**Hand-over note: mobile infrared paint dryer for car body repairs**

I visited a group of body shops. They repair doors, wings, bonnets and roofs in ordinary preparation bays and lose hours waiting for filler and paint to dry. They want a mobile infrared dryer that one painter can roll to the car, aim and leave. We expect to sell 2,000 a year.

What they need:

- **Supply:** a 220 V single-phase socket, fused at 16 A, up to 4 m away.
- **Heat:** an area of about 1.0 x 0.8 m brought to 60 °C. For a small repair they want to heat only part of that area. The dryer must switch itself off after a set time.
- **Reach:** the middle of the heated area goes anywhere from 900 to 2,000 mm above the floor, with the area upright or turned on its side.
- **Aim:** 90 degrees to each side and, when facing straight ahead, down by at least 80 degrees for bonnets and roofs. Changing the height must not change the aim by more than 2 degrees.
- **Handling:** at most 50 N by hand to raise or lower it, and it stays where it is left.
- **Floor:** the part that goes under the car is at most 160 mm high. Some yards slope, so it must stand on 10 degrees with the heater reaching straight out ahead.
- **Mass:** at most 65 kg, because two people lift it over kerbs and into vans.
- **Surroundings:** sanding dust, overspray, and knocks from trolleys. It is used outside the spray booth.

Works cost should stay under 650 euros. The shops compare us with simple fixed-head heaters.

**Design reasoning**

## What 16 A and a car body ask for

The socket gives 16 A x 220 V = 3,520 W. Three lamps of 1,100 W take 15 A. A lamp 540 mm long is a stock size.

The heater with its joints comes to about 17 kg (estimate). On an arm of 1.1 m held level, that is 17 x 9.81 x 1.1 = 183 Nm at the arm's root. This moment settles the arm and the lift. At the base, the head's overhang beyond the arm adds to it.

## Keeping the aim while the height changes

| Choice | Taken | Alternative | Why it loses |
|---|---|---|---|
| Raising | two parallel links, 1,100 mm | single boom of the same length | from 900 to 2,000 mm it turns the head by about 60 degrees |
| Holding height | locking gas spring | counterweight 0.3 m behind the pivot | 183 / (9.81 x 0.3) = 62 kg, nearly the whole mass allowed |
| Heater | three cassettes, one lamp each | two lamps of 1,650 W | the smallest area is then half the field |
| Column | aluminium extrusion | steel tube | needs welded mounts for electrics, panels and pivots, and a separate heat sink |

The links pivot 90 mm apart, at 1,431 and 1,521 mm above the floor. They swing from 40 degrees down to 56 degrees up, which moves the field's middle from 617 to 2,236 mm.

The upper link pulls with up to 17 x 9.81 x 0.363 / 0.050 = 1.2 kN. The holes for its sleeves leave about 57 mm², so the stress is 21 MPa, against a yield strength of 235 MPa. With the head on its side and swung aside, the link can also push, with about 0.4 kN, but the 25 mm tube buckles only at 13 kN. The lower link also bends. At the spring's lug it carries 17 x 9.81 x 0.975 = 163 Nm. A 30 x 50 x 1.5 mm tube has a section modulus of about 3.0 cm³, so the stress is about 55 MPa.

The spring stands between the column and a lug 125 mm along the lower link. It gives 1,550 N shut and 1,200 N open. At the lowest position the head and links ask 155 Nm (estimate) and the spring gives 1,550 N x 78.4 mm = 122 Nm. The remaining 33 Nm is 39 N straight up at the arm's end, 0.84 m out.

## Four ways to aim, three kinds of grip

- **Swivel:** a knuckle turns on an upright 20 mm axle, between two fibre washers. On a level floor weight doesn't turn it, but on a 10 degree slope the head, turned on its side, asks up to 14 x 9.81 x 0.345 x sin 10° = 8 Nm. One disc spring over a loose washer would hold 7 Nm at best, since that washer can turn with the knuckle. So two nested springs press with 1.36 kN on a plate keyed to the axle, which holds 1,360 x 0.3 x (16 + 16 mm) = 13 Nm.
- **Tilt:** disc springs press each side with 1.12 kN. Friction on the fibre faces is 2 x 1,120 x 0.3 x 13 mm = 9 Nm, against about 4 Nm from the weight (estimate).
- **Outer cassettes:** they turn 30 degrees each way between the side rails, with half as many disc springs, to follow a curved panel.
- **Roll:** the head hangs 182 mm below this axis. Some 14 kg turns, so it asks 14 x 9.81 x 0.182 = 25 Nm. A spring strong enough to hold that would be hard to turn by hand, so this pivot gets a clamp lever. Clamped with 3.8 kN it holds 3,800 x 0.3 x (17 + 19 mm) = 41 Nm. The pressure plate is keyed to the axle, so a turning head can't undo the lever.

At the tilt and the cassettes, a steel sleeve is clamped solid by the screw, and its length sets the springs. The fitter can't set the friction wrong.

## Getting the heat forward

Each cassette is an extruded shell with a folded mirror behind the lamp. A pressed and coated curved reflector would be smoother, but its tools and coating work against the cost aim. Seven flat facets in 0.5 mm stainless sheet need only straight bends.

Sloping end mirrors shade the lamp's seals. Twelve slots in the shell's back let out the heat that the mirror absorbs. A wire guard with 10.8 mm between its long wires keeps hands and masking paper off the lamp.

## A column that is also the cabinet

The extrusion has a front channel for the arm's pivots and a rear room for the electrics, with a 5 mm web between. Each lamp has its own triac module on the web. At 5 A and about 1.2 V each gives off 6 W, which the column carries away.

A sensor on the control board measures how far the column leans. At 15 degrees the controller cuts all three lamps, and they stay off until the painter starts them again. That is above the 10 degree slope, and below the 19 degrees or so (estimate) at which the head, at its lowest, would meet the floor.

With the arm level, about 250 Nm tips the column forward on the base. The rear screws stand 122 mm from its front edge, so each of the two takes about 1 kN. M8 screws reach 24 mm into the extruded ports.

## A base low enough for the car

A U of 70 mm tube lies between the casters instead of above them. Cranked brackets lift only the caster seats, and the highest point is 142 mm. The front casters stand 760 mm ahead of the column's centre, half way to the middle of the outstretched head. The rear pair has brakes.

## Materials and processes at 2,000 a year

| Pieces | Material | Process | What it asks of the shape |
|---|---|---|---|
| U frame | steel S235 | bent, mitred, welded, powder coated | 140 mm bend radius, vent holes |
| Column plate, caster brackets | steel S235, 6 mm | laser cut, folded | 8 mm inside radius |
| Column, shells | aluminium 6063-T6 | extruded, sawn, drilled | open screw ports, walls of 3 and 2 mm |
| Links | steel S235 tube | sawn, drilled in a jig | equal hole distance |
| End caps, connector halves, side rails, pivot covers | aluminium A380 | die cast | draft, even walls, ribs |
| Yoke bridge | aluminium A356 | gravity die cast | solid bar, since the head twists it |
| Yoke arms | aluminium 5052-H32, 10 mm | laser cut, bent | 26 mm inside radius |
| Knuckle | aluminium 6063-T6 | extruded, hard anodised | one section throughout |
| Swivel and roll axles | steel C45 | turned, zinc plated | chamfered ends |
| Reflectors, end mirrors | stainless 304, 0.5 mm | blanked, folded | flat facets |
| Lamp clips | spring steel 301, 0.8 mm | blanked, folded | round corners |
| Guards | stainless 304 wire | bent, resistance welded | wires cross and touch |
| Panels | sheet steel, 1.5 mm | laser cut, coated | flat |
| Handles; top cap | PA6-GF30; ABS V0 | injection moulded | even walls, draft |

One end cap serves all six places, so its die makes 12,000 a year.

**Bought:** lamps, casters, gas spring, triac modules, transformer, tip-over sensor, switch, fuse, plugs, cord, clamp lever, bushes, disc springs and fasteners.

## Order of assembly

1. Weld and coat the base, then fit the casters.
2. Fit the electrics to the column's web and screw the column to the base.
3. Pin the links and the spring, and draw in the lamp cables.
4. Wire the panels aside, screw them on, then fit trim strips and cap.
5. Build connector, knuckle, roll axle and yoke bridge onto the arm.
6. Build the cassettes, join them between the rails and yoke arms, bolt the head to the bridge and plug in the lamps.
7. Test earth continuity, insulation, lamp current, timer and tip-over cut-off.

## Check against the brief

| Target | Verdict |
|---|---|
| 220 V, 16 A, socket 4 m away | met in steady use: 15 A, 5 m cord; cold lamps draw several times as much for a moment, so the controller must ramp them up, which is to be tested on a 16 A fuse |
| 1.0 x 0.8 m at 60 °C | to be tested |
| Heat part of the area | met: each lamp is switched separately |
| Switches itself off | to be tested with the controller |
| 900 to 2,000 mm | met: 617 to 2,236 mm; on its side the lowest is 799 mm |
| Aim kept within 2 degrees | met: pivot play adds up to 0.92 mm, and at the top the links are 50 mm apart, so about 1 degree |
| 90 degrees to each side | met: 99 |
| 80 degrees down, facing ahead | met with the area upright: 90; turned on its side, the tilt aims it sideways instead |
| 50 N by hand | 39 N calculated, without the spring's own friction; to be tested |
| Stays where it is left | met for height and aim, on a 10 degree slope too: there the head asks up to 8 Nm of the swivel, which holds 13 Nm, at the cost of a stiffer swing |
| 10 degree slope | missed: facing downhill, it tips only at about 11 degrees (estimate), but at 10 the braked rear wheels carry almost no weight and can't hold 55 x 9.81 x sin 10° = 94 N, so it needs chocks or brakes in front; the front casters must get brakes too: a friction of 94 / (55 x 9.81 x cos 10°) = 0.18 then holds it. They must be worked from the column, as a pedal would strike the bracket when the caster turns and can lie out of reach under the car |
| 160 mm under the car | met: 142 mm |
| 65 kg | met as drawn: 55 kg; the longer legs, the front brakes with their linkage and the stronger brackets and casters may together add 10 kg at most |
| Dust, overspray and knocks | to be tested |
| 650 euros | not costed; to be worked out from quotes before release, with the four changes below; served by the folded reflectors, the shared end cap and the column that doubles as cabinet and heat sink |

Weak spots, accepted only where no change is named:

- The links close to 13 mm at the top of the lift and can pinch a finger. They must stop at 43 degrees: the gap is then 28 mm, above the 25 mm of ISO 13854 for fingers even with the pivots' play, and the field still reaches 2,070 mm. A gas spring with 175 mm stroke would end there. Whether its inner stop bears a push at the arm's end, or the arm needs a stop of its own that pinches nowhere, has to be worked out with the supplier.
- There is no ballast. With the arm level and locked, about 110 N downward on the head tips the stand (estimate). The legs must reach further forward, by a length to be worked out and proved with a pull on the head and on the slope, where only one degree is left; this adds mass and width. The tip-over cut-off doesn't keep the stand from falling, and the lamps stay hot for a while; it is to be tested with the controller.
- 1,550 N is high for a locking spring with a 10 mm rod. The supplier must confirm it.
- The base is 809 mm wide over the front brackets, and turned casters reach further out.
- The rear brackets carry the dryer, but not a person standing on the frame. They and their 80 kg casters must be made strong enough, welds included, for a person's weight over one caster; this adds mass.
- Swung aside, the head meets the arm before it reaches its full tilt.
- Stainless mirrors absorb more heat than aluminium ones.

Four changes are not in the model that follows: the links' stop at 43 degrees, the front brakes, whose linkage to the column has to be worked out, the longer legs, and the stronger rear brackets and casters. All hold up its release, since they keep people from harm.

design.py (build123d, millimetres) builds the pieces and their assembly, and ends with product, the parts list, where each made piece names the folder of its shop programs. Part 1 of 3:

FILE: design.py
"""Mobile infrared paint dryer: three lamp cassettes on a parallel arm, a column and a wheeled base."""
from functools import cache
from math import asin, atan2, copysign, cos, degrees, hypot, radians, sin, tan

from build123d import *


LIFT, SWIVEL, ROLL, TILT = 54, 95, 1.5, 14
CASSETTE_TILTS = (2, 0, -2)
LIFT_RANGE, ROLL_RANGE, TILT_RANGE = (-40, 56), 90, (-15, 90)

# Base
TUBE_D, TUBE_WALL, TUBE_Z = 70, 2.5, 80
CORNER_X, CORNER_Y, CORNER_R, SPLAY = -28, 160, 140, 5
LEG = 747  # from the corner to the caster stem
BUSH_D, BUSH_H, BUSH_FLANGE, BUSH_T = 20, 8, 32, 4
VENT_D = 6.5  # under the rear brackets
PLATE_T, PLATE_R, PLATE_FRONT, PLATE_FLANGE, WELD_GAP = 6, 8, -85, 30, 0.2
BRACKET_W, CASTER_H, STEM_D, STEM_EDGE = 80, 134, 12, 30
FRONT_TOP, FRONT_SLANT, FRONT_DROP = 57, 60, 106
REAR_ANGLE, REAR_SLANT, REAR_FOOT, REAR_STEM = 37, 22, (130, 151), 330  # the foot lies over the tube's crown, with a seam along both edges
WHEEL_D, WHEEL_W, TYRE_T, TRAIL, FORK_W = 100, 32, 6, 48, 46
PEDAL_X, PEDAL_Z, PEDAL_SWING = 45, 113, 12

# Column
COLUMN_Z, COLUMN_H, COLUMN_X, COLUMN_WALL = TUBE_Z + PLATE_T / 2, 1565, 70, 3
FRONT_Y, BELLY_Y, REAR_Y, GROOVES = 50, 54, 48, (37, 44)
CHANNEL_W, WEB_T, OPENING_W = 50, 5, 68
SLOT_FLOOR, SLOT_W, SLOT_MOUTH, SLOT_H = 45, 22, 18, 4
BASE_PORTS = [(x, s * y) for x, y in ((-22, 44), (52, 41)) for s in (-1, 1)]
CAP_PORTS = [(6, -36), (6, 36)]
CAP_H, CAP_LAP, CAP_WALL, CAP_SEAT = 29, 4, 2.5, 7
# Heights on the web, and screw pitches
GLAND_Z, TRIAC_Z, TRANSFORMER_Z, BLOCK_Z, EARTH_Z, BOND_Z = (1320, 1285, 1250), (1090, 1010, 930), 835, (470, 1180), 400, 1480
TRIAC_PITCH, TRANSFORMER_PITCH, BLOCK_PITCH = 47.5, 62, 72
GLAND_D = 16  # M16 x 1.5, for the glands in the web and the cassettes' inlets

# Panels; heights are from each panel's lower edge
PANEL_W, PANEL_T, PANEL_SCREW_Y, OVERLAY_T = 90, 1.5, 39.5, 0.254  # the film is of 10 mil stock
CONTROL_H, LOWER_H = 562, 1002
CONTROL_SCREWS = [(s * PANEL_SCREW_Y, 6 + 182 * i) for i in range(4) for s in (-1, 1)]
LOWER_SCREWS = [(s * PANEL_SCREW_Y, 65 + 185 * i) for i in range(6) for s in (-1, 1)]
READOUTS, READOUT_SIZE = [(0, 465), (0, 431)], (50.3, 19, 8)
KEYS = [(x, y) for y in (398, 342, 320, 298, 267) for x in (-18, 18)] + [(x, 364) for x in (-21, 0, 21)]
KEY_D, KEY_RISE, KEY_SWITCH_H = 13, 0.6, 8.5  # each switch ends 0.1 under its key
BOARD_W, BOARD_Y, BOARD_T, STANDOFF_H = 64, (244, 498), 1.6, 8
SOCKETS = {"transformer": (-18, 2), "triacs": (3, 6)}  # first pin and count, at 2.5 mm pitch
STANDOFFS = [(s * 27.5, 251 + 80 * i) for i in range(4) for s in (-1, 1)]
PUSH_Y, PUSH_L, PUSH_H, PUSH_PITCH = 892, 196, 56, 166
SWITCH_Y, SWITCH_CUT, FUSE_Y, GRIP_Y, GRIP_CUT = 657, (24, 34), 602, 222, (34, 30)
STUD_Y, CONTROL_STUD_Y = 340, 120  # earth studs
HOOK_Y, HOOK_PITCH, HOOK_W, HOOK_T, HOOK_R, HOOK_DROP, HOOK_REACH, HOOK_TAB = 477, 32, 52, 3, 6, 48, 62, 31

# Arm
PIVOT_X, PIVOT_Z, LINK_GAP, LINK_L, LINK_END = -50, 1431, 90, 1100, 16
LOWER_LINK, UPPER_D, LINK_WALL = (30, 50), 25, 1.5
INLET_X, INLET_D, OUTLET_XS, OUTLET_D = 30, 22, [LINK_L - 70 - 25 * k for k in range(3)], 15  # for the lamp cables
PIN_D, PIN_PLAY, PIN_L, CLIP_D, CLIP_T, CLIP_GROOVE, CLIP_Y = 10, 0.05, 97, 7, 0.9, 1.1, SLOT_FLOOR + 0.3
SLEEVE_D, SLEEVE_HOLE, SLEEVE_BORE, SLEEVE_L, SLEEVE_MOUTH = 16, 16.25, 12, 46.5, 1  # the mouth's chamfer clears the root of a bush's flange
LUG_EYE, LUG_T, SPRING_Z, EYE_W, RELEASE_W = (125, -50), 4, 825, 18, 22
LEVER_Z, LEVER_DROOP, LEVER_SWING = 25, 18, 15
HALF_W, CAST_WALL, CHEEK, CHEEK_FRONT, NOSE, NOSE_Z, CONNECTOR_TOP = 29, 4, 30, 40, 98, 112, 170
AXLE_X, AXLE_D, AXLE_THREAD, AXLE_STUD, AXLE_TOP, AXLE_BOLT_Z = -70, 20, 16, 32, 88, 62
COLLAR_D, COLLAR_T, WASHER_T, AXLE_CHAMFER = 44, 7, 2, 1.2
KNUCKLE_W, KNUCKLE_H, KNUCKLE_L, KNUCKLE_WALL = 52, 56, 84, 18
DOWEL_D, ROLL_STOP_R, ROLL_STOP_ANGLE, TILT_STOP_R = 8, 28, 48, 23
ROLL_PIN_L, ROLL_PIN_SEAT, ROLL_HOLE_L, TILT_PIN_L, GROOVE_W, GROOVE_H = 28, 18, 20, 16, 11, 7

# Yoke and head frame
BAR_W, BRIDGE_T, BRIDGE_DROP, BRIDGE_X, YOKE_BOLTS = 44, 16, 77, (135, 185, 254), (230, 254)
HUB_R, HUB_H, HUB_SEAT, HUB_FLOOR, HUB_BORE = 38, 29, 28, 24, 23  # heights from its rear face
# Roll axle and its clamp; lengths from the knuckle's face
ROLL_TANG, ROLL_JOURNAL, ROLL_TIP, ROLL_THREAD, ROLL_PITCH = 58, 36.5, 58, 12, 1.75
ROLL_FLATS, ROLL_CROSS, PRESSURE_T, ROLL_LEVER_L = 16.5, -KNUCKLE_WALL / 2, 6, 95  # the flats, also on the swivel axle, clear its M16 thread
RING_Z, RING_D, RING_GROOVE = WASHER_T + HUB_FLOOR + 0.5, 19, 1.3  # groove to DIN 471
# Tilt and cassettes turn on sleeves, whose length sets the disc springs
AIM_D, AIM_BORE, AIM_L, THRUST_T, TILT_SEAT = 12, 8.4, 19, 1, 2.5
COVER_R, COVER_H, COVER_WALL, COVER_FLOOR, COVER_WELL = 39, 13, 2.5, 5.5, 17
ARM_T, ARM_R, ARM_REACH, ARM_RISE, PAD_R = 10, 26, 205, 105, 40  # bent plate with square edges
RAIL_H, RAIL_WEB, RIB_H, RAIL_R, RAIL_BOW = 9, 3, 5, 22, (8, 195)
CASSETTE_PITCH, CASSETTE_LEAD, PEG_R = 290, 18, 20
LOOP_L, LOOP_H, LOOP_SCREWS = 412, 60, [(-22, -191), (-22, 191)]

# Cassette; sections are (depth, height) from its pivot
SHELL_L, SHELL_WALL, SHELL_R, MOUTH = 530, 2, 20, 71
SHELL_CORNERS = [(-56, -86), (-22, -74), (2, -38), (2, 38), (-22, 74), (-56, 86)]
FRONT_PORTS, REAR_PORTS, PORT_D = [(-64, -85), (-64, 85)], [(0, -62), (0, 62)], 3.4
SHELF_Y, SHELF_W, SHELF_T = -5.5, 34, 3
LEDGE_Z, LEDGE_T = 67, 3  # the guard's bars rest on two ledges
END_H, END_WALL, END_LAP, FIN_H, FIN_T, FIN_PITCH, BOSS_H = 14, 3, 1.5, 11, 5, 16, 26
LIP_Y, LIP_SCREWS, DRAFT = -80, [(6, -34), (6, 34)], 1.5
TERMINAL_AT, EARTH_AT, SOCKET_AT = (-45, 32), (5, 34), (205, 25)
EARTH_PORT, DUCT_AT, DUCT_D = (14, -16), (10, 4), 4.4  # for the shell's earth screws and the neutral lead
SLIT_W, SLIT_L, SLIT_PITCH, SLIT_COUNT, SLIT_ROWS = 6, 105, 120, 3, (-78, -28, 28, 78)  # air vents in the shell's back
MIRROR_T, FACET_W, FACETS = 0.5, 34, [(26, 28), (26, 32), (18, 23)]  # bend angle and width
END_MIRROR_ANGLE, END_MIRROR_L = 60, 82
LAMP_L, LAMP_D, LAMP_Y, LAMP_CAP = 540, 12, -33, (15, 9, 22)  # SK15 ceramic caps
HOLDER_T, HOLDER_X, HOLDER_SCREWS = 0.8, 246, [(0, -11), (0, 11)]
FINGER_W, FINGER_SLIT, BARB, NOTCH_W = 2, 1.5, 0.7, 14  # the lamp's clips, and its way through each end cap's lip
GUARD_Y, GUARD_L, GUARD_W, GUARD_R, BAR_D, WIRE_D, PRONG_L = -72, 476, 120, 6, 4, 2.5, SHELL_L - 1
GUARD_BARS, PRONG_PLAY, GUARD_PRESS = GUARD_L / 6, 0.5, 0.3  # the end mirrors spring the guard onto its ledges by this much
GUARD_ROWS = [GUARD_W * (i / 9 - 0.5) for i in range(1, 9)]
PRONG_ROWS = [GUARD_ROWS[2], GUARD_ROWS[5]]

MIN, MAX = (Align.CENTER, Align.CENTER, Align.MIN), (Align.CENTER, Align.CENTER, Align.MAX)
CUT, UP, DOWN = Mode.SUBTRACT, (0, 0, 1), (0, 0, -1)


def polar(r, angle):
    return r * cos(radians(angle)), r * sin(radians(angle))


def sideways(x=0, y=0, z=0):
    """A place on a face that looks along +x, with its own x along y."""
    return Location(Plane.YZ.shift_origin((0, y, z)).offset(x))


def frontways(x=0, y=0, z=0):
    """A place on a face that looks along -y."""
    return Pos(x, y, z) * Rot(90, 0, 0)


def link_place(z, lift=LIFT):
    return Pos(PIVOT_X, 0, z) * Rot(0, lift, 0) * Rot(0, 0, 180)


def spring_line(lift):
    """From the gas spring's foot to its upper eye."""
    return (link_place(PIVOT_Z, lift) * Pos(LUG_EYE[0], 0, LUG_EYE[1])).position - Vector(PIVOT_X, 0, SPRING_Z)


# Sizes that follow from the others
FLIP = Rot(0, 180, 0)
SPRING_SHUT, SPRING_L, SPRING_OPEN = (spring_line(a).length for a in (LIFT_RANGE[0], LIFT, LIFT_RANGE[1]))
BEND_END = Vector(CORNER_X, CORNER_Y) + Vector(polar(CORNER_R, 90 - SPLAY))
FRONT_STEM = BEND_END + Vector(polar(LEG, 180 - SPLAY))
LEGS = [Pos(FRONT_STEM.X, s * FRONT_STEM.Y) * Rot(0, 0, -s * SPLAY) for s in (-1, 1)]
CORNERS = [Pos(CORNER_X, s * CORNER_Y) * Rot(0, 0, s * REAR_ANGLE) for s in (-1, 1)]
MITRE = Pos(FRONT_TOP, 0, CASTER_H - PLATE_R) * Rot(0, FRONT_SLANT, 0) * Pos(0, 0, PLATE_R + PLATE_T)
LEG_TUBE = LEG - FRONT_TOP - 21  # before the mitre is cut
VENTS = [corner * Pos(CORNER_R, 0, TUBE_D / 2) for corner in CORNERS]
PIN_Z = (PIVOT_Z, PIVOT_Z + LINK_GAP, SPRING_Z)
WEB_SCREWS = [z + s * pitch / 2 for heights, pitch in ((TRIAC_Z, TRIAC_PITCH), ([TRANSFORMER_Z], TRANSFORMER_PITCH), (BLOCK_Z, BLOCK_PITCH)) for z in heights for s in (-1, 1)]
CONTROL_Z = COLUMN_Z + COLUMN_H - CONTROL_H
KNUCKLE_Z = NOSE_Z - COLLAR_T - WASHER_T - KNUCKLE_H / 2
RAIL_X = SHELL_L / 2 + BOSS_H + WASHER_T
RAIL_TOP = RAIL_H + RIB_H
ARM_X = RAIL_X + RAIL_TOP + WASHER_T
ROLL_SEAT = WASHER_T + HUB_SEAT
RAIL_ENDS = [(-CASSETTE_LEAD, CASSETTE_PITCH), (-CASSETTE_LEAD, -CASSETTE_PITCH)]
TILT_STOP = polar(TILT_STOP_R, sum(TILT_RANGE) / 2)
ROLL_STOP = polar(ROLL_STOP_R, ROLL_STOP_ANGLE)
LIP = Pos(SHELL_L / 2, LIP_Y) * Rot(0, 0, DRAFT) * Rot(90, 0, 0)
HOLDER_Y = SHELF_Y - MIRROR_T
SHELL_BACK = SHELL_CORNERS[2][0] + SHELL_R
WIRE_Y, LEDGE_Y = GUARD_Y + (BAR_D + WIRE_D) / 2, GUARD_Y + BAR_D / 2


def bend(flange, x, width, t, r, angle, y=0):
    """Adds a bend at the end x of a sheet flange (positive folds up), and gives the plane of the next flange."""
    hinge = flange.location * Pos(x, y, t + r if angle > 0 else -r)
    edge = flange.location * Pos(x, y)
    section = edge * sideways(z=t / 2) * Face.make_rect(width, t)
    add(Solid.revolve(section, abs(angle), Axis.Y.located(hinge) if angle < 0 else -Axis.Y.located(hinge)))
    return Plane(hinge * Rot(0, -angle, 0) * hinge.inverse() * edge)


def span(x0, x1, y0, y1, mode=Mode.ADD):
    """Adds a rectangle, given by its sides, to a sketch."""
    with Locations(((x0 + x1) / 2, (y0 + y1) / 2)):
        Rectangle(abs(x1 - x0), abs(y1 - y0), mode=mode)


def holes(points, d):
    """Cuts round holes in a sketch."""
    with Locations(*points):
        Circle(d / 2, mode=CUT)


def bores(places, d, depth):
    """Cuts round holes in a part, each from its place downward."""
    with Locations(*places):
        Cylinder(d / 2, depth, align=MAX, mode=CUT)


def posts(points, d, z0, z1, draft=DRAFT, mode=Mode.ADD):
    """Adds drafted bosses, or cuts cored holes, that are d across at z0 and narrow toward z1."""
    with Locations(*[Pos(x, y, z0) * Rot(0 if z1 > z0 else 180, 0, 0) for x, y in points]):
        Cone(d / 2, d / 2 - abs(z1 - z0) * tan(radians(draft)), abs(z1 - z0), align=MIN, mode=mode)


def grown(corners, r):
    with BuildSketch() as outline:
        Polygon(*corners, align=None)
        offset(amount=r)
    return outline.sketch


def band(points, width, r):
    """A strip with round ends along a line with rounded corners."""
    with BuildSketch() as strip:
        with BuildLine():
            FilletPolyline(*points, radius=r)
            offset(amount=width / 2)
        make_face()
    return strip.sketch


# ---------------------------------------------------------------- base

@cache
def make_u_frame():
    tip, rear = BEND_END + Vector(polar(LEG_TUBE, 180 - SPLAY)), CORNER_X + CORNER_R
    with BuildPart() as part:
        with BuildLine() as path:
            Line((rear, 0), (rear, CORNER_Y))
            CenterArc((CORNER_X, CORNER_Y), CORNER_R, 0, 90 - SPLAY)
            Line(BEND_END, tip)
        with BuildSketch(Plane.XZ):
            with Locations((rear, 0)):
                Circle(TUBE_D / 2)
                Circle(TUBE_D / 2 - TUBE_WALL, mode=CUT)
        sweep(path=path.wire())
        with Locations(Pos(0, 0, -TUBE_Z) * LEGS[1] * MITRE):
            Box(4 * TUBE_D, 2 * TUBE_D, TUBE_D, align=MAX, mode=CUT)
        mirror(about=Plane.XZ)
        bores(VENTS, VENT_D, TUBE_D)
    return part.part


@cache
def make_column_plate():
    r = CORNER_R - TUBE_D / 2 - WELD_GAP
    start = Vector(CORNER_X, CORNER_Y) + Vector(polar(r, 90 - SPLAY))
    half = start.Y + (start.X - PLATE_FRONT) * tan(radians(SPLAY))
    with BuildPart() as part:
        with BuildSketch():
            with BuildLine():
                Line((CORNER_X + r, 0), (CORNER_X + r, CORNER_Y))
                CenterArc((CORNER_X, CORNER_Y), r, 0, 90 - SPLAY)
                Polyline(start, (PLATE_FRONT, half), (PLATE_FRONT, 0))
                mirror(about=Plane.XZ)
            make_face()
            holes(BASE_PORTS, 9)
        extrude(amount=PLATE_T)
        with BuildSketch(bend(Plane.XY.rotated((0, 0, 180)), -PLATE_FRONT, 2 * half, PLATE_T, PLATE_R, -90)):
            span(0, PLATE_FLANGE, -half, half)
        extrude(amount=PLATE_T)
    return part.part


@cache
def make_front_bracket():
    w = BRACKET_W / 2
    with BuildPart() as part:
        with BuildSketch() as top:
            span(-STEM_EDGE, FRONT_TOP, -w, w)
            fillet(top.vertices().group_by(Axis.X)[0], STEM_EDGE)
            holes([(0, 0)], BUSH_D + 2 * WELD_GAP)
        extrude(amount=PLATE_T)
        with BuildSketch(bend(Plane.XY, FRONT_TOP, BRACKET_W, PLATE_T, PLATE_R, -FRONT_SLANT)):
            span(0, FRONT_DROP - w, -w, w)
            with Locations((FRONT_DROP - w, 0)):
                Circle(w)
        extrude(amount=PLATE_T)
    return part.part


@cache
def make_rear_bracket():
    w, slant = BRACKET_W / 2, radians(REAR_SLANT)
    ramp = (CASTER_H - TUBE_Z - TUBE_D / 2 - (2 * PLATE_R + PLATE_T) * (1 - cos(slant))) / sin(slant)
    with BuildPart() as part:
        with BuildSketch():
            span(*REAR_FOOT, -w, w)
        extrude(amount=PLATE_T)
        slope = bend(Plane.XY, REAR_FOOT[1], BRACKET_W, PLATE_T, PLATE_R, REAR_SLANT)
        with BuildSketch(slope):
            span(0, ramp, -w, w)
        extrude(amount=PLATE_T)
        level = bend(slope, ramp, BRACKET_W, PLATE_T, PLATE_R, -REAR_SLANT)
        with BuildSketch(level) as top:
            span(0, REAR_STEM - level.origin.X + STEM_EDGE, -w, w)
            fillet(top.vertices().group_by(Axis.X)[-1], STEM_EDGE)
            holes([(REAR_STEM - level.origin.X, 0)], BUSH_D + 2 * WELD_GAP)
        extrude(amount=PLATE_T)
    return part.part


@cache
def make_caster_bush():
    with BuildPart() as part:
        Cylinder(BUSH_D / 2, BUSH_H, align=MIN)
        chamfer(part.edges().sort_by(Axis.Z)[-1], 1)
        Cylinder(BUSH_FLANGE / 2, BUSH_T, align=MAX)
        Hole(STEM_D / 2)  # M12, for the caster's stem
    return part.part


# ---------------------------------------------------------------- column

def column_outline(grow=0, rear=0):
    front, back = -COLUMN_X - grow, COLUMN_X + grow + rear
    with BuildSketch() as outline:
        with BuildLine():
            near = ThreePointArc((front, -FRONT_Y - grow), (0, -BELLY_Y - grow), (back, -REAR_Y - grow))
            far = ThreePointArc((back, REAR_Y + grow), (0, BELLY_Y + grow), (front, FRONT_Y + grow))
            Line(near @ 1, far @ 0)
            Line(far @ 1, near @ 0)
        make_face()
        fillet(outline.vertices(), max(3 + grow, 1))
    return outline.sketch


@cache
def column_section():
    wall, side = COLUMN_WALL, BELLY_Y + 1
    with BuildSketch() as section:
        add(column_outline())
        add(column_outline(-wall), mode=CUT)
        span(-WEB_T / 2, WEB_T / 2, 0, side)
        span(-COLUMN_X, 0, 0, CHANNEL_W / 2 + wall)
        span(PIVOT_X - SLOT_W / 2 - 2.5, PIVOT_X + SLOT_W / 2 + 2.5, SLOT_FLOOR - wall, side)
        for x, y in BASE_PORTS[1::2]:  # screw ports for M8
            with Locations((x, y + 6)):
                SlotCenterToCenter(12, 14, rotation=90)
            holes([(x, y)], 6.8)
            span(x - 1.5, x + 1.5, y - 8, y, CUT)
        x, y = CAP_PORTS[1]
        with Locations((x - 2, y)):
            SlotCenterToCenter(4, 9)
        holes([(x, y)], PORT_D)
        span(x, x + 5, y - 0.8, y + 0.8, CUT)
        add(column_outline(), mode=Mode.INTERSECT)
        span(-COLUMN_X - 1, -WEB_T / 2, -1, CHANNEL_W / 2, CUT)
        span(COLUMN_X - wall - 1, COLUMN_X + 1, -1, OPENING_W / 2, CUT)
        span(PIVOT_X - SLOT_W / 2, PIVOT_X + SLOT_W / 2, SLOT_FLOOR, SLOT_FLOOR + SLOT_H, CUT)
        span(PIVOT_X - SLOT_MOUTH / 2, PIVOT_X + SLOT_MOUTH / 2, SLOT_FLOOR, side, CUT)
        flank = column_outline().edges().sort_by(Axis.Y)[-1]
        with Locations(*[flank.closest_points((x, BELLY_Y))[0] for x in GROOVES]):
            Circle(0.6, mode=CUT)
        split(bisect_by=Plane.XZ, keep=Keep.BOTTOM)
        mirror(about=Plane.XZ)
    return section.sketch

def panel_screw_places():
    """On the column's rear face."""
    return [sideways(COLUMN_X, y, z + foot) for foot, screws in ((CONTROL_Z - COLUMN_Z, CONTROL_SCREWS), (0, LOWER_SCREWS)) for y, z in screws]


@cache
def make_column():
    with BuildPart() as part:
        extrude(column_section(), COLUMN_H, UP)
        bores([frontways(PIVOT_X, -BELLY_Y, z - COLUMN_Z) for z in PIN_Z], PIN_D, 2 * BELLY_Y)
        bores([sideways(WEB_T / 2, 0, z - COLUMN_Z) for z in (*WEB_SCREWS, EARTH_Z, BOND_Z)], 4, WEB_T)
        bores([sideways(WEB_T / 2, 0, z - COLUMN_Z) for z in GLAND_Z], GLAND_D, WEB_T)
        bores(panel_screw_places(), 2.4, COLUMN_WALL)
        bores([Pos(x, y, 0) * FLIP for x, y in BASE_PORTS], 8, 28)
    return part.part


@cache
def trim_section():
    with BuildSketch() as section:
        span(0, SLOT_MOUTH / 2 - 0.3, 0.2, 6.5)
        span(0, SLOT_W / 2 - 0.4, 2.2, SLOT_H - 0.3)
        span(0, SLOT_MOUTH / 2 - 1.6, 0, 5.1, CUT)
        mirror(about=Plane.YZ)
        fillet(section.vertices(), 0.4)
    return section.sketch


@cache
def make_trim_strip():
    with BuildPart() as part:
        extrude(trim_section(), COLUMN_H - 0.2)
    return part.part

def cap_body(inset):
    """The top cap's outside, or with inset its room."""
    with BuildPart() as body:
        extrude(column_outline(0.5 + CAP_WALL - inset, PANEL_T + OVERLAY_T), CAP_H + 1, taper=1)
        with BuildSketch(Plane.XZ):
            with BuildLine():
                crown = TangentArc((15, CAP_H - inset), (-80, 9 - inset), tangent=(-1, 0))
                Polyline(crown @ 1, (-80, 0), (80, 0), (80, CAP_H - inset), crown @ 0)
            make_face()
        extrude(amount=2 * BELLY_Y, both=True, mode=Mode.INTERSECT)
        rim = [e for e in body.edges() if min(v.Z for v in e.vertices()) > 1 and abs((e % 0.5).Y) < 0.99 or e.center().Z > 1 and abs(e.center().X) > 60 and abs((e % 0.5).Y) > 0.99]
        fillet(rim, 2.9 - inset)
    return body.part


def cap_wells():
    with BuildPart() as wells:  # for the two screws
        posts(CAP_PORTS, 10, CAP_H, CAP_SEAT, 1)
    return wells.part


@cache
def make_top_cap():
    with BuildPart() as part:
        add(cap_body(0))
        add(cap_body(CAP_WALL), mode=CUT)
        with BuildSketch(Plane.XY.offset(CAP_H)):  # ribs that lie on the column and the trim strips
            with Locations((PIVOT_X, 0), (-PIVOT_X, 0)):
                Rectangle(2, 3 * BELLY_Y)
        extrude(amount=CAP_LAP - CAP_H, taper=0.6)
        add(cap_body(0), mode=Mode.INTERSECT)
        posts(CAP_PORTS, 14, CAP_H - 1.5, CAP_LAP, 1)
        add(cap_wells(), mode=CUT)
        bores([(x, y, CAP_SEAT) for x, y in CAP_PORTS], 4.5, CAP_SEAT)
    return part.part


@cache
def make_control_panel():
    with BuildPart() as part:
        with BuildSketch() as plate:
            span(-PANEL_W / 2, PANEL_W / 2, 0, CONTROL_H)
            fillet(plate.vertices(), 1.5)
            holes(CONTROL_SCREWS, 3.2)
            holes(KEYS, KEY_D + 3)  # the film flexes over each hole: 5 N works a key
            holes(STANDOFFS, 4.2)
            holes([(0, CONTROL_STUD_Y)], 4)
            with Locations(*READOUTS):
                RectangleRounded(READOUT_SIZE[0] + 1.7, READOUT_SIZE[1] + 2, 1, mode=CUT)
        extrude(amount=PANEL_T)
    return part.part


def overlay_outline():
    with BuildSketch() as film:
        span(-PANEL_W / 2, PANEL_W / 2, 0, CONTROL_H)
        fillet(film.vertices(), 1.5)
        holes(CONTROL_SCREWS, 3.2)
        with Locations(*READOUTS):
            RectangleRounded(READOUT_SIZE[0] - 0.3, READOUT_SIZE[1] - 1, 1.5, mode=CUT)
    return film.sketch


def key_pillows(lift):
    """The embossed keys, as they rise from a face at that height."""
    with BuildPart() as pillows:
        posts(KEYS, KEY_D, lift, lift + KEY_RISE, 45)
    return pillows.part


@cache
def make_keypad_overlay():
    with BuildPart() as part:
        extrude(overlay_outline(), OVERLAY_T)
        add(key_pillows(OVERLAY_T))
        add(key_pillows(0), mode=CUT)
    return part.part


@cache
def make_control_board():
    with BuildPart() as part:
        with BuildSketch():
            span(-BOARD_W / 2, BOARD_W / 2, *BOARD_Y)
            holes(STANDOFFS, 3.2)
        extrude(amount=BOARD_T)
    return part.part


@cache
def make_lower_panel():
    with BuildPart() as part:
        with BuildSketch() as plate:
            span(-PANEL_W / 2, PANEL_W / 2, 0.5, LOWER_H)
            fillet(plate.vertices(), 1.5)
            holes(LOWER_SCREWS, 3.2)
            holes([(0, PUSH_Y + s * PUSH_PITCH / 2) for s in (-1, 1)], 6)
            holes([(s * HOOK_PITCH / 2, HOOK_Y) for s in (-1, 1)], 5.5)
            holes([(0, FUSE_Y)], 12.5)
            holes([(0, STUD_Y)], 4)
            for y, cut in ((SWITCH_Y, SWITCH_CUT), (GRIP_Y, GRIP_CUT)):
                with Locations((0, y)):
                    Rectangle(*cut, mode=CUT)
        extrude(amount=PANEL_T)
    return part.part


def handle_body(length, height, corner, section, inset):
    """An arch along y on the face z = 0: its outside, or with inset its room. section: the corners of its cross cut."""
    with BuildPart() as body:
        with BuildSketch(Plane.XZ) as cross:
            Polygon(*section, align=None)
            if waist := [v for v in cross.vertices() if 0 < v.Y < height]:
                fillet(waist, 25)
            if inset:
                offset(amount=-inset, kind=Kind.INTERSECTION)
        extrude(amount=length, both=True)
        with BuildSketch(Plane.YZ) as side:
            with Locations((0, -10)):
                Trapezoid(length - 2 * inset + 1, height + 10 - inset - 0.5, 88, align=(Align.CENTER, Align.MIN))
            fillet(side.vertices().group_by(Axis.Y)[-1], corner - inset)
        extrude(amount=length, both=True, mode=Mode.INTERSECT)
        ends = [f for f in body.faces() if abs(f.normal_at().X) < 0.01 and f.normal_at().Z > 0]
        fillet([e for f in ends for e in f.edges() if abs((e % 0.5).X) < 0.99], 6 - inset)
        split(bisect_by=Plane.XY)
    return body.part


def handle_opening(length, height, corner, bar):
    with BuildPart() as opening:
        with BuildSketch(Plane.YZ) as side:
            Trapezoid(length - 2 * bar - 12, height - bar, 85, align=(Align.CENTER, Align.MIN))
            fillet(side.vertices().group_by(Axis.Y)[-1], corner - bar)
        extrude(amount=length / 4, both=True)
    return opening.part


def arch_handle(length, height, corner, bar, section, screws):
    """A moulded handle, hollow toward its feet, with a screw boss in each."""
    outside, room = (handle_body(length, height, corner, section, inset) for inset in (0, 3))
    with BuildPart() as part:
        posts(screws, 11.2, height, 0, 0.5)
        posts(screws, 4.8, 0, height, 0.5, CUT)
        with BuildSketch(Plane.XY.offset(height)):
            with GridLocations(1, length / 5, 1, 4 if length > 300 else 2):
                Rectangle(length / 4, 2.2)
        extrude(amount=-bar, taper=0.5)
        add(outside - room)
        add(outside, mode=Mode.INTERSECT)
        add(handle_opening(length, height, corner, bar), mode=CUT)
    return part.part


PUSH_HANDLE = (PUSH_L, PUSH_H, 28, 18, [(-14, -10), (14, -10), (10, PUSH_H), (-10, PUSH_H)], [(0, -PUSH_PITCH / 2), (0, PUSH_PITCH / 2)])
LOOP_HANDLE = (LOOP_L, LOOP_H, 48, 22, [(-39, -10), (37, -10), (-9, 27), (-12, LOOP_H), (-36, LOOP_H)], LOOP_SCREWS)


@cache
def make_push_handle():
    return arch_handle(*PUSH_HANDLE)


@cache
def make_cable_hook():
    w = HOOK_W / 2
    with BuildPart() as part:
        with BuildSketch() as back:
            span(-12, HOOK_DROP, -w, w)
            fillet(back.vertices().group_by(Axis.X)[0], 5)
            holes([(0, s * HOOK_PITCH / 2) for s in (-1, 1)], 5.5)
        extrude(amount=HOOK_T)
        shelf = bend(Plane.XY, HOOK_DROP, HOOK_W, HOOK_T, HOOK_R, 90)
        with BuildSketch(shelf):
            span(0, HOOK_REACH, -w, w)
        extrude(amount=HOOK_T)
        with BuildSketch(bend(shelf, HOOK_REACH, HOOK_W, HOOK_T, HOOK_R, 90)) as tab:
            Polygon((0, -w), (HOOK_TAB, -w / 2), (HOOK_TAB, w / 2), (0, w), align=None)
            fillet(tab.vertices().group_by(Axis.X)[-1], 16)
        extrude(amount=HOOK_T)
    return part.part


# ---------------------------------------------------------------- arm

@cache
def make_lower_link():
    with BuildPart() as part:
        with BuildSketch(Plane.YZ.offset(-LINK_END)):
            RectangleRounded(*LOWER_LINK, 2 * LINK_WALL)
            offset(amount=-LINK_WALL, mode=CUT)
        extrude(amount=LINK_L + 2 * LINK_END)
        bores([frontways(x, -CHANNEL_W / 2) for x in (0, LINK_L)], SLEEVE_HOLE, CHANNEL_W)
        bores([(INLET_X, 0, 0)], INLET_D, LOWER_LINK[1])
        bores([(x, 0, 0) for x in OUTLET_XS], OUTLET_D, LOWER_LINK[1])
    return part.part


@cache
def make_upper_link():
    with BuildPart() as part:
        with BuildSketch(Plane.YZ.offset(-LINK_END)):
            Circle(UPPER_D / 2)
            Circle(UPPER_D / 2 - LINK_WALL, mode=CUT)
        extrude(amount=LINK_L + 2 * LINK_END)
        bores([frontways(x, -CHANNEL_W / 2) for x in (0, LINK_L)], SLEEVE_HOLE, CHANNEL_W)
    return part.part


@cache
def make_pivot_sleeve():
    with BuildPart() as part:
        Cylinder(SLEEVE_D / 2, SLEEVE_L)
        chamfer(part.edges().filter_by(GeomType.CIRCLE), 0.3)
        Hole(SLEEVE_BORE / 2)
        chamfer(part.edges().filter_by(GeomType.CIRCLE).group_by(SortBy.RADIUS)[0], SLEEVE_MOUTH)
    return part.part


@cache
def make_spring_lug():
    with BuildPart() as part:
        with BuildSketch():
            add(grown([(0, 0), (10, 48), (-10, 48)], 14))
            holes([(0, 0)], PIN_D + 0.3)
        extrude(amount=LUG_T)
    return part.part


@cache
def make_pivot_pin():
    with BuildPart() as part:
        Cylinder((PIN_D - PIN_PLAY) / 2, PIN_L)
        chamfer(part.edges().filter_by(GeomType.CIRCLE), 0.5)
        with BuildSketch(Plane.XY.offset(CLIP_Y), Plane.XY.offset(-CLIP_Y - CLIP_GROOVE)):
            Circle(PIN_D)
            Circle(CLIP_D / 2, mode=CUT)
        extrude(amount=CLIP_GROOVE, mode=CUT)
    return part.part


def connector_body():
    with BuildPart() as body:
        with BuildSketch() as outline:
            corners = {(CHEEK, -CHEEK - 2): 28, (CHEEK, CONNECTOR_TOP): 45, (-NOSE, CONNECTOR_TOP): 20, (-NOSE, NOSE_Z): 6, (-CHEEK_FRONT, NOSE_Z): 4, (-CHEEK_FRONT, -CHEEK - 2): 30}
            Polygon(*corners, align=None)
            for corner, r in corners.items():
                fillet(outline.vertices().sort_by_distance(corner)[0], r)
        extrude(amount=HALF_W, taper=DRAFT)
    return body.part


CONNECTOR_BOLTS = [((0, 0), 10.2), ((0, LINK_GAP), 10.2), ((AXLE_X, KNUCKLE_Z + AXLE_BOLT_Z), 8.5)]


@cache
def connector_casting():
    """A shell, open behind and below for the links."""
    inner = CHANNEL_W / 2
    with BuildPart() as part:
        add(connector_body())
        rim = part.faces().sort_by(Axis.Z)[0]
        fillet(part.faces().sort_by(Axis.Z)[-1].edges(), 3)
        extrude(offset(-rim, -CAST_WALL + 0.5, mode=Mode.PRIVATE), inner, taper=2.5, mode=CUT)
        with BuildSketch():
            Polygon((-2 * CHEEK, -2 * CHEEK), (2 * CHEEK, -2 * CHEEK), (2 * CHEEK, 140), (0, 140), (0, 5), (-2 * CHEEK, 5), align=None)
        extrude(amount=inner, taper=2.5, mode=CUT)
        with BuildSketch(Plane.XY.offset(inner)):
            with Locations((AXLE_X, KNUCKLE_Z + AXLE_TOP - 6)):
                Rectangle(34, 5)
        extrude(amount=-inner, taper=2)
        posts([CONNECTOR_BOLTS[2][0]], 18, inner, AXLE_D / 2 - 3, 2)
        bores([frontways(AXLE_X, NOSE_Z - 1)], AXLE_D, KNUCKLE_Z + AXLE_TOP - NOSE_Z + 1)
        posts([CONNECTOR_BOLTS[2][0]], 8, HALF_W, AXLE_D / 2 + 2, 2, CUT)
    return part.part


@cache
def make_near_connector():
    with BuildPart() as part:
        add(connector_casting())
        for (x, y), d in CONNECTOR_BOLTS:
            bores([(x, y, HALF_W)], d, HALF_W - AXLE_D / 4)
    return part.part


@cache
def make_far_connector():
    return make_near_connector().mirror(Plane.XZ)


@cache
def make_swivel_axle():
    collar = KNUCKLE_H / 2 + WASHER_T
    with BuildPart() as part:
        with BuildSketch(Plane.XZ):
            span(0, AXLE_THREAD / 2, -collar - AXLE_STUD, 0)
            span(0, (AXLE_D - PIN_PLAY) / 2, -collar - PRESSURE_T + 1, collar)
            span(0, COLLAR_D / 2, collar, collar + COLLAR_T)
            span(0, AXLE_D / 2, collar, AXLE_TOP)
        revolve()
        ends = part.edges().filter_by(GeomType.CIRCLE).sort_by(Axis.Z)
        chamfer([ends[0], ends[-1]], AXLE_CHAMFER)
        with BuildSketch(Plane.XY.offset(1 - collar)):  # flats for the pressure plate
            with GridLocations(1, ROLL_FLATS + AXLE_D, 1, 2):
                Rectangle(AXLE_D, AXLE_D)
        extrude(amount=-AXLE_STUD, mode=CUT)
        bores([frontways(0, -AXLE_D, AXLE_BOLT_Z)], 8.5, 2 * AXLE_D)
    return part.part


def knuckle_section(bore=AXLE_D):
    with BuildSketch() as section:
        Circle(KNUCKLE_W / 2)
        span(-KNUCKLE_W / 2, KNUCKLE_W / 2, -KNUCKLE_L, 0)
        fillet(section.vertices().group_by(Axis.Y)[0], 2)
        holes([(0, 0)], bore)
        with Locations((0, -KNUCKLE_L + KNUCKLE_WALL + 16)):
            RectangleRounded(24, 32, 1, mode=CUT)
    return section.sketch


@cache
def make_knuckle():
    with BuildPart() as part:
        extrude(knuckle_section(), KNUCKLE_H / 2, both=True)
        bores([frontways(0, -KNUCKLE_L)], AXLE_D, ROLL_TANG + 2)
        bores([(0, -KNUCKLE_L - ROLL_CROSS, KNUCKLE_H / 2)], DOWEL_D, KNUCKLE_H)
        bores([frontways(ROLL_STOP[0], -KNUCKLE_L, ROLL_STOP[1])], DOWEL_D, ROLL_HOLE_L)  # reamed 0.02 under, so that the m6 pin is 0.03 tight
    return part.part


@cache
def make_roll_axle():
    """Pinned in the knuckle. The yoke turns on its journal, and the clamp lever runs on its thread."""
    with BuildPart() as part:
        with BuildSketch(Plane.XZ):
            span(0, AXLE_D / 2, -ROLL_TANG, 0)
            span(0, (AXLE_D - PIN_PLAY) / 2, 0, ROLL_JOURNAL)
            span(0, ROLL_THREAD / 2, 0, ROLL_TIP)
            span(RING_D / 2, AXLE_D, RING_Z, RING_Z + RING_GROOVE, CUT)
        revolve()
        ends = part.edges().filter_by(GeomType.CIRCLE).sort_by(Axis.Z)
        chamfer([ends[0], ends[-1]], AXLE_CHAMFER)
        with BuildSketch(Plane.XY.offset(ROLL_SEAT)):
            with GridLocations(1, ROLL_FLATS + AXLE_D, 1, 2):
                Rectangle(AXLE_D, AXLE_D)
        extrude(amount=ROLL_TIP, mode=CUT)
        bores([frontways(0, -AXLE_D, ROLL_CROSS)], DOWEL_D, 2 * AXLE_D)
    return part.part


@cache
def make_pressure_plate():
    """Keyed on an axle's flats, so that the yoke can't undo the clamp lever, and the knuckle can't turn the swivel's plate."""
    with BuildPart() as part:
        with BuildSketch():
            Circle(COLLAR_D / 2)
            add(Circle(AXLE_D / 2 + 0.2, mode=Mode.PRIVATE) & Rectangle(COLLAR_D, ROLL_FLATS + 0.3, mode=Mode.PRIVATE), mode=CUT)
        extrude(amount=PRESSURE_T)
    return part.part


# ---------------------------------------------------------------- yoke and head frame

BRIDGE_BOLTS = [(s * x, -BRIDGE_DROP) for s in (1, -1) for x in YOKE_BOLTS]


def bridge_groove():
    """The roll stop runs in it from end to end."""
    half = ROLL_RANGE - degrees((GROOVE_W - DOWEL_D - 2 * (GROOVE_H - 1) * tan(radians(3))) / 2 / ROLL_STOP_R)
    with BuildPart() as groove:
        with BuildSketch():
            with BuildLine(mode=Mode.PRIVATE):
                arc = CenterArc((0, 0), ROLL_STOP_R, ROLL_STOP_ANGLE - half, 2 * half)
            SlotArc(arc, GROOVE_W)
        extrude(amount=GROOVE_H, dir=UP, taper=3)
    return groove.part


def bridge_recess():
    with BuildPart() as recess:
        posts([(0, 0)], 31, HUB_H - WASHER_T, HUB_FLOOR - WASHER_T, 3)
    return recess.part


@cache
def bridge_casting():
    """A solid bar, because the head's weight twists it."""
    top, knee, end = BRIDGE_X
    half = [(top, 0), (knee, -BRIDGE_DROP), (end, -BRIDGE_DROP)]
    with BuildPart() as part:
        extrude(band([(-x, y) for x, y in half[::-1]] + half, BAR_W, BAR_W / 2 + 4), BRIDGE_T, taper=2)
        fillet(part.faces().sort_by(Axis.Z)[-1].edges(), 3)
        posts([(0, 0)], 2 * HUB_R, 0, HUB_H - WASHER_T, 2)
        fillet(part.faces().sort_by(Axis.Z)[-1].edges(), 3)
        with BuildSketch():  # a land for the gate
            span(-15, 15, HUB_R - 8, HUB_R)
        extrude(amount=10, taper=DRAFT)
        posts([(0, 0)], COLLAR_D, 0, -WASHER_T, 2.5)
        add([bridge_recess(), bridge_groove()], mode=CUT)
        posts([(0, 0)], HUB_BORE - 1.5, HUB_FLOOR - WASHER_T, -WASHER_T, 2.5, CUT)
    return part.part


@cache
def make_yoke_bridge():
    with BuildPart() as part:
        add(bridge_casting())
        bores([(0, 0, HUB_H - WASHER_T)], HUB_BORE, HUB_H)
        bores([(0, 0, HUB_H - WASHER_T)], COLLAR_D + 2, HUB_H - HUB_SEAT)
        bores([(x, y, BRIDGE_T) for x, y in BRIDGE_BOLTS], 8.5, BRIDGE_T)
    return part.part


@cache
def make_right_yoke_arm():
    corner, foot = ARM_REACH - ARM_R, ARM_X - ARM_R
    with BuildPart() as part:
        with BuildSketch():
            add(band([(0, 0), (corner - 22, ARM_RISE), (ARM_REACH, ARM_RISE)], BAR_W, 40))
            span(corner, 2 * ARM_REACH, 0, 2 * ARM_RISE, CUT)
            Circle(PAD_R)
            holes([(0, 0)], AIM_D)
            holes([TILT_STOP], DOWEL_D)
        extrude(amount=ARM_T)
        with BuildSketch(bend(Plane.XY, corner, BAR_W, ARM_T, ARM_R, -90, ARM_RISE)) as flange:
            span(0, foot - YOKE_BOLTS[0] + 16, -BAR_W / 2, BAR_W / 2)
            fillet(flange.vertices().group_by(Axis.X)[-1], 8)
            holes([(foot - x, 0) for x in YOKE_BOLTS], 8.5)
        extrude(amount=ARM_T)
    return part.part


@cache
def make_left_yoke_arm():
    return make_right_yoke_arm().mirror(Plane.XZ)


@cache
def make_aim_sleeve():
    with BuildPart() as part:
        Cylinder((AIM_D - PIN_PLAY) / 2, AIM_L, align=MIN)
        chamfer(part.edges().sort_by(Axis.Z)[-1], 0.2)
        Hole(AIM_BORE / 2)
    return part.part


def cover_dome(inset):
    """The pivot cover's outside, or with inset its room."""
    r, top = COVER_R - inset, COVER_H - inset
    with BuildPart() as dome:
        with BuildSketch(Plane.XZ):
            with BuildLine():
                crown = TangentArc((COVER_WELL / 2, top), (r - 0.2, 4 - inset), tangent=(1, 0))
                Polyline(crown @ 1, (r, 0), (0, 0), (0, top), crown @ 0)
            make_face()
        revolve()
    return dome.part


@cache
def make_pivot_cover():
    with BuildPart() as part:
        add(cover_dome(0))
        fillet(part.edges().filter_by(GeomType.CIRCLE).filter_by_position(Axis.Z, 3, 5), 3)
        add(cover_dome(COVER_WALL), mode=CUT)
        with BuildSketch():  # a land for the gate
            span(COVER_R - 2, COVER_R, -4.5, 4.5)
        extrude(amount=1.5, taper=DRAFT)
        posts([(0, 0)], COVER_WELL + 2 * COVER_WALL, COVER_H - 1, COVER_FLOOR, 3)
        posts([(0, 0)], COVER_WELL, COVER_H, COVER_FLOOR + COVER_WALL, 4, CUT)
        posts([(0, 0)], 9, COVER_FLOOR + COVER_WALL, COVER_FLOOR, 4, CUT)
    return part.part


def rail_outline(inset=0):
    x, y = RAIL_BOW
    return grown([*RAIL_ENDS, (x, -y), (x, y)], RAIL_R - inset)

def rail_room():
    with BuildPart() as room:
        extrude(rail_outline(3), RAIL_H - RAIL_WEB, taper=4)
    return room.part


@cache
def rail_casting():
    """Ribbed outside. Two lugs in the middle stop the tilt, and a peg at each end a cassette's swivel."""
    web, top = RAIL_H - RAIL_WEB, RAIL_TOP
    stop = (TILT_RANGE[1] - TILT_RANGE[0]) / 2 + degrees(asin((DOWEL_D / 2 + 3) / TILT_STOP_R))
    with BuildPart() as part:
        extrude(rail_outline(), RAIL_H, taper=3)
        add(rail_room(), mode=CUT)
        with BuildSketch(Plane.XY.offset(RAIL_H)):
            for i, tip in enumerate((284, 274, 274, 270, 240)):
                for y0, y1 in ((32, LOOP_L / 2 - 30), (LOOP_L / 2 + 3, tip)):
                    with Locations(*[(-34 + 12 * i - (i == 4 and y0 > 32), s * (y0 + y1) / 2) for s in (-1, 1)]):
                        SlotOverall(y1 - y0, 4, rotation=90)
            with Locations(*[Rot(0, 0, s * stop) * Pos(TILT_STOP_R - 1, 0) for s in (-1, 1)]):
                SlotOverall(14, 6)
        extrude(amount=RIB_H, taper=5)
        with BuildSketch(Plane.XY.offset(web)):
            with Locations((-4, 0), (14, 0)):
                SlotOverall(2 * RAIL_BOW[1] + 60, 3, rotation=90)
        extrude(amount=-web, taper=4)
        posts([(0, 0)], 31, RAIL_H, top, 4)  # its rim is the tilt's friction face
        posts([(0, 0)], 23, top, top - TILT_SEAT, 4, CUT)
        posts(RAIL_ENDS, 24, RAIL_H, top, 4)
        posts(RAIL_ENDS, 20, web, 0, 4)
        posts([(0, 0)], 17, web, -WASHER_T, 4)
        posts(REAR_PORTS, 15, web, -WASHER_T, 4)
        posts([(x, y * (1 - PEG_R / CASSETTE_PITCH)) for x, y in RAIL_ENDS], 9, web, -7, 3)
        posts(REAR_PORTS, 10, top, RAIL_H, 4, CUT)
        posts(REAR_PORTS, 4.2, RAIL_H, -WASHER_T, 3, CUT)
        posts([(0, 0)], 7, top, -WASHER_T, 2.5, CUT)
        posts(RAIL_ENDS, AIM_D - 0.8, top, 0, 2.5, CUT)
    return part.part


RAIL_HOLES = [([(0, 0)], 8.5), (REAR_PORTS, 4.5), (LOOP_SCREWS, 6), ([(x, y) for x in (-28, -16) for y in (-150, 150)], 4)]


@cache
def make_side_rail():
    with BuildPart() as part:
        add(rail_casting())
        for points, d in [(RAIL_ENDS, AIM_D), *RAIL_HOLES]:
            bores([(x, y, RAIL_TOP) for x, y in points], d, RAIL_TOP + WASHER_T)
    return part.part


@cache
def make_loop_handle():
    return arch_handle(*LOOP_HANDLE)

# ---------------------------------------------------------------- cassette

@cache
def shell_section():
    outline = grown(SHELL_CORNERS, SHELL_R)
    with BuildSketch() as section:
        add(outline)
        add(grown(SHELL_CORNERS, SHELL_R - SHELL_WALL), mode=CUT)
        span(-100, -50, -MOUTH, MOUTH, CUT)
        span(SHELF_Y, SHELF_Y + SHELF_T, -SHELF_W / 2, SHELF_W / 2)
        span(SHELF_Y, SHELL_BACK, -SHELF_T / 2, SHELF_T / 2)
        for _, z in FRONT_PORTS:
            span(LEDGE_Y, LEDGE_Y + LEDGE_T, copysign(LEDGE_Z, z), z)
        for place in [Pos(p) * Rot(0, 0, a) for p, a in zip([*FRONT_PORTS, *REAR_PORTS, EARTH_PORT], (180, 180, -34, 34, 0))]:
            with Locations(place):
                Circle(PORT_D / 2 + 2.2)
                span(0, 15, -1.5, 1.5)
                holes([(0, 0)], PORT_D)
                span(-5, 0, -0.8, 0.8, CUT)
        with Locations(DUCT_AT):
            Circle(DUCT_D / 2 + 1.6)
            holes([(0, 0)], DUCT_D)
            span(-1.2, 1.2, 0, DUCT_D, CUT)
        add(outline, mode=Mode.INTERSECT)
    return section.sketch


SHELL_EARTHS = [sideways(SHELL_L / 2, *EARTH_PORT), sideways(-SHELL_L / 2, *EARTH_PORT) * Rot(180, 0, 0)]
SHELF_HOLES = [(s * HOLDER_X, z) for s in (1, -1) for _, z in HOLDER_SCREWS]


@cache
def make_shell():
    with BuildPart() as part:
        extrude(Plane.YZ * shell_section(), SHELL_L / 2, both=True)
        bores([frontways(x, SHELF_Y, z) for x, z in SHELF_HOLES], 2.4, SHELF_T)
        bores([frontways(SOCKET_AT[0], SHELL_BACK - SHELL_WALL, SOCKET_AT[1])], GLAND_D + 0.25, SHELL_WALL)
        bores(SHELL_EARTHS, 4, 9)
        with BuildSketch(Plane.XZ.offset(-SHELF_Y)):
            with Locations(*[(0, z) for z in SLIT_ROWS]), GridLocations(SLIT_PITCH, 1, SLIT_COUNT, 1):
                SlotOverall(SLIT_L, SLIT_W)
        extrude(amount=SHELF_Y - SHELL_BACK, mode=CUT)
    return part.part


def end_cap_room():
    with BuildPart() as room:
        extrude(grown(SHELL_CORNERS, SHELL_R + END_LAP - END_WALL), END_H - END_WALL, taper=3)
        fillet(room.faces().sort_by(Axis.Z)[-1].edges(), 1.5)
    return room.part


def lamp_notch():
    """The lamp lifts out through it; the end mirror covers it."""
    with BuildPart() as notch:
        with BuildSketch():
            span(LIP_Y - 2, LIP_Y + 12, -NOTCH_W / 2, NOTCH_W / 2)
        extrude(amount=END_H - END_WALL, taper=3)
    return notch.part


def fin_envelope():
    with BuildPart() as envelope:
        extrude(grown(SHELL_CORNERS, SHELL_R + 1), END_H + FIN_H - 0.5, taper=2)
        fillet(envelope.faces().sort_by(Axis.Z)[-1].edges(), 9)
    return envelope.part


@cache
def end_cap_casting():
    """A finned tray. The fins on both sides of the pivot stop the cassette's swivel."""
    roof = END_H - END_WALL
    with BuildPart() as part:
        with BuildSketch(Plane.XY.offset(roof)):
            for row, y0, y1 in ((-4, -77, 77), (-3, -110, 110), (-2, -110, 110), (-1, -110, 110), (0, -62, -30), (0, 30, 62), (1, -110, 110)):
                with Locations((row * FIN_PITCH, (y0 + y1) / 2)):
                    SlotOverall(y1 - y0, FIN_T, rotation=90)
        extrude(amount=END_WALL + FIN_H, taper=3)
        add(fin_envelope(), mode=Mode.INTERSECT)
        extrude(grown(SHELL_CORNERS, SHELL_R + END_LAP), END_H, taper=DRAFT)
        with BuildSketch():
            span(LIP_Y, LIP_Y + 5, 2 - MOUTH, MOUTH - 2)
        extrude(amount=END_H - 1, taper=DRAFT)
        posts([(0, 0)], 19, END_H, BOSS_H, 2.5)
        posts(REAR_PORTS, 15, END_H - 1, BOSS_H, 2.5)
        add([end_cap_room(), lamp_notch()], mode=CUT)
        with BuildSketch(Plane.XY.offset(roof)):  # ribs that keep the guard from sliding
            for z in PRONG_ROWS:
                span(LIP_Y + 3, WIRE_Y + 3, z - 2.2, z + 2.2)
        extrude(amount=-roof, taper=3)
        posts([(0, 0)], 17, roof, 5, 3)  # inner bosses
        posts(FRONT_PORTS + REAR_PORTS, 10.5, roof, 0, 3)
        posts([TERMINAL_AT, EARTH_AT], 9, roof, 1, 3)
        posts(REAR_PORTS, 10, BOSS_H, END_H, 3, CUT)
        posts([(0, 0)], 6.2, BOSS_H, 5, 2, CUT)
        posts(FRONT_PORTS + REAR_PORTS, 4, 0, END_H, 3, CUT)
    return part.part


LIP_HOLES = [sideways(SHELL_L / 2).inverse() * LIP * Pos(p) for p in LIP_SCREWS]


@cache
def make_end_cap():
    with BuildPart() as part:
        add(end_cap_casting())
        bores([(0, 0, BOSS_H)], 8, BOSS_H)
        bores([(x, y, END_H) for x, y in FRONT_PORTS + REAR_PORTS], 4.5, END_H)
        bores([Pos(*TERMINAL_AT, 1) * FLIP], 2.4, 9)
        bores([Pos(*EARTH_AT, 1) * FLIP], 4, 9)
        bores(LIP_HOLES, 2.4, 7)
    return part.part


@cache
def make_reflector():
    flange, width = Plane.XY, FACET_W / 2
    with BuildPart() as part:
        with BuildSketch():
            span(0, width, 2 - SHELL_L / 2, SHELL_L / 2 - 2)
            holes([(z, x) for x, z in SHELF_HOLES], 3.4)
        extrude(amount=MIRROR_T)
        for angle, facet in FACETS:
            flange, width = bend(flange, width, SHELL_L - 4, MIRROR_T, 2 * MIRROR_T, angle), facet
            with BuildSketch(flange):
                span(0, width, 2 - SHELL_L / 2, SHELL_L / 2 - 2)
            extrude(amount=MIRROR_T)
        mirror(about=Plane.YZ)
    return part.part


@cache
def make_lamp_bracket():
    """A spring clip: the lamp's SK15 cap lies on a post, and two barbed fingers press it there."""
    w, r, side = FACET_W / 2 - 1, 4 * HOLDER_T, LAMP_CAP[1] / 2
    seat = HOLDER_Y - LAMP_Y - HOLDER_T - r - LAMP_CAP[0] / 2
    crest, outer = seat + LAMP_CAP[0], side + FINGER_W
    half = [(0, outer), (crest + 5, outer), (crest + 5, side + 0.8), (crest + 0.8, side - BARB), (crest - 0.2, side - BARB), (crest - 1, side + 0.1),
            (2, side + 0.1), (2, side - FINGER_SLIT), (seat, side - FINGER_SLIT)]
    with BuildPart() as part:
        with BuildSketch() as foot:
            span(-6, 9, -w, w)
            fillet(foot.vertices(), 2)
            holes(HOLDER_SCREWS, 3.4)
        extrude(amount=HOLDER_T)
        with BuildSketch(bend(Plane.XY, 9, 2 * outer, HOLDER_T, r, 90)) as leg:
            Polygon(*[(x, -y) for x, y in half], *half[::-1], align=None)
            fillet(leg.vertices().filter_by_position(Axis.X, 1, crest + 6), 0.5)
        extrude(amount=HOLDER_T)
    return part.part


@cache
def make_end_mirror():
    w = LEDGE_Z - 0.8
    with BuildPart() as part:
        with BuildSketch() as flange:
            span(-12, 2, -w, w)
            fillet(flange.vertices().group_by(Axis.X)[0], 3)
            holes([(-x, y) for x, y in LIP_SCREWS], 3.4)
        extrude(amount=MIRROR_T)
        slope = bend(Plane.XY, 2, 2 * w, MIRROR_T, 2 * MIRROR_T, -END_MIRROR_ANGLE - DRAFT)
        along = lambda depth: (depth - LIP_Y + slope.origin.Z) / sin(radians(END_MIRROR_ANGLE))
        with BuildSketch(slope):
            edge = [(0, w), (16, w), (38, 60), (67, 40), (END_MIRROR_L - 1, 17)]
            Polygon(*edge, *[(x, -y) for x, y in edge[::-1]], align=None)
            with Locations((along(LAMP_Y) + 30, 0)):
                SlotOverall(82, LAMP_D + 4, mode=CUT)
            holes([(along(WIRE_Y + PRONG_PLAY + GUARD_PRESS), z) for z in PRONG_ROWS], WIRE_D + 1.5)
        extrude(amount=MIRROR_T)
    return part.part
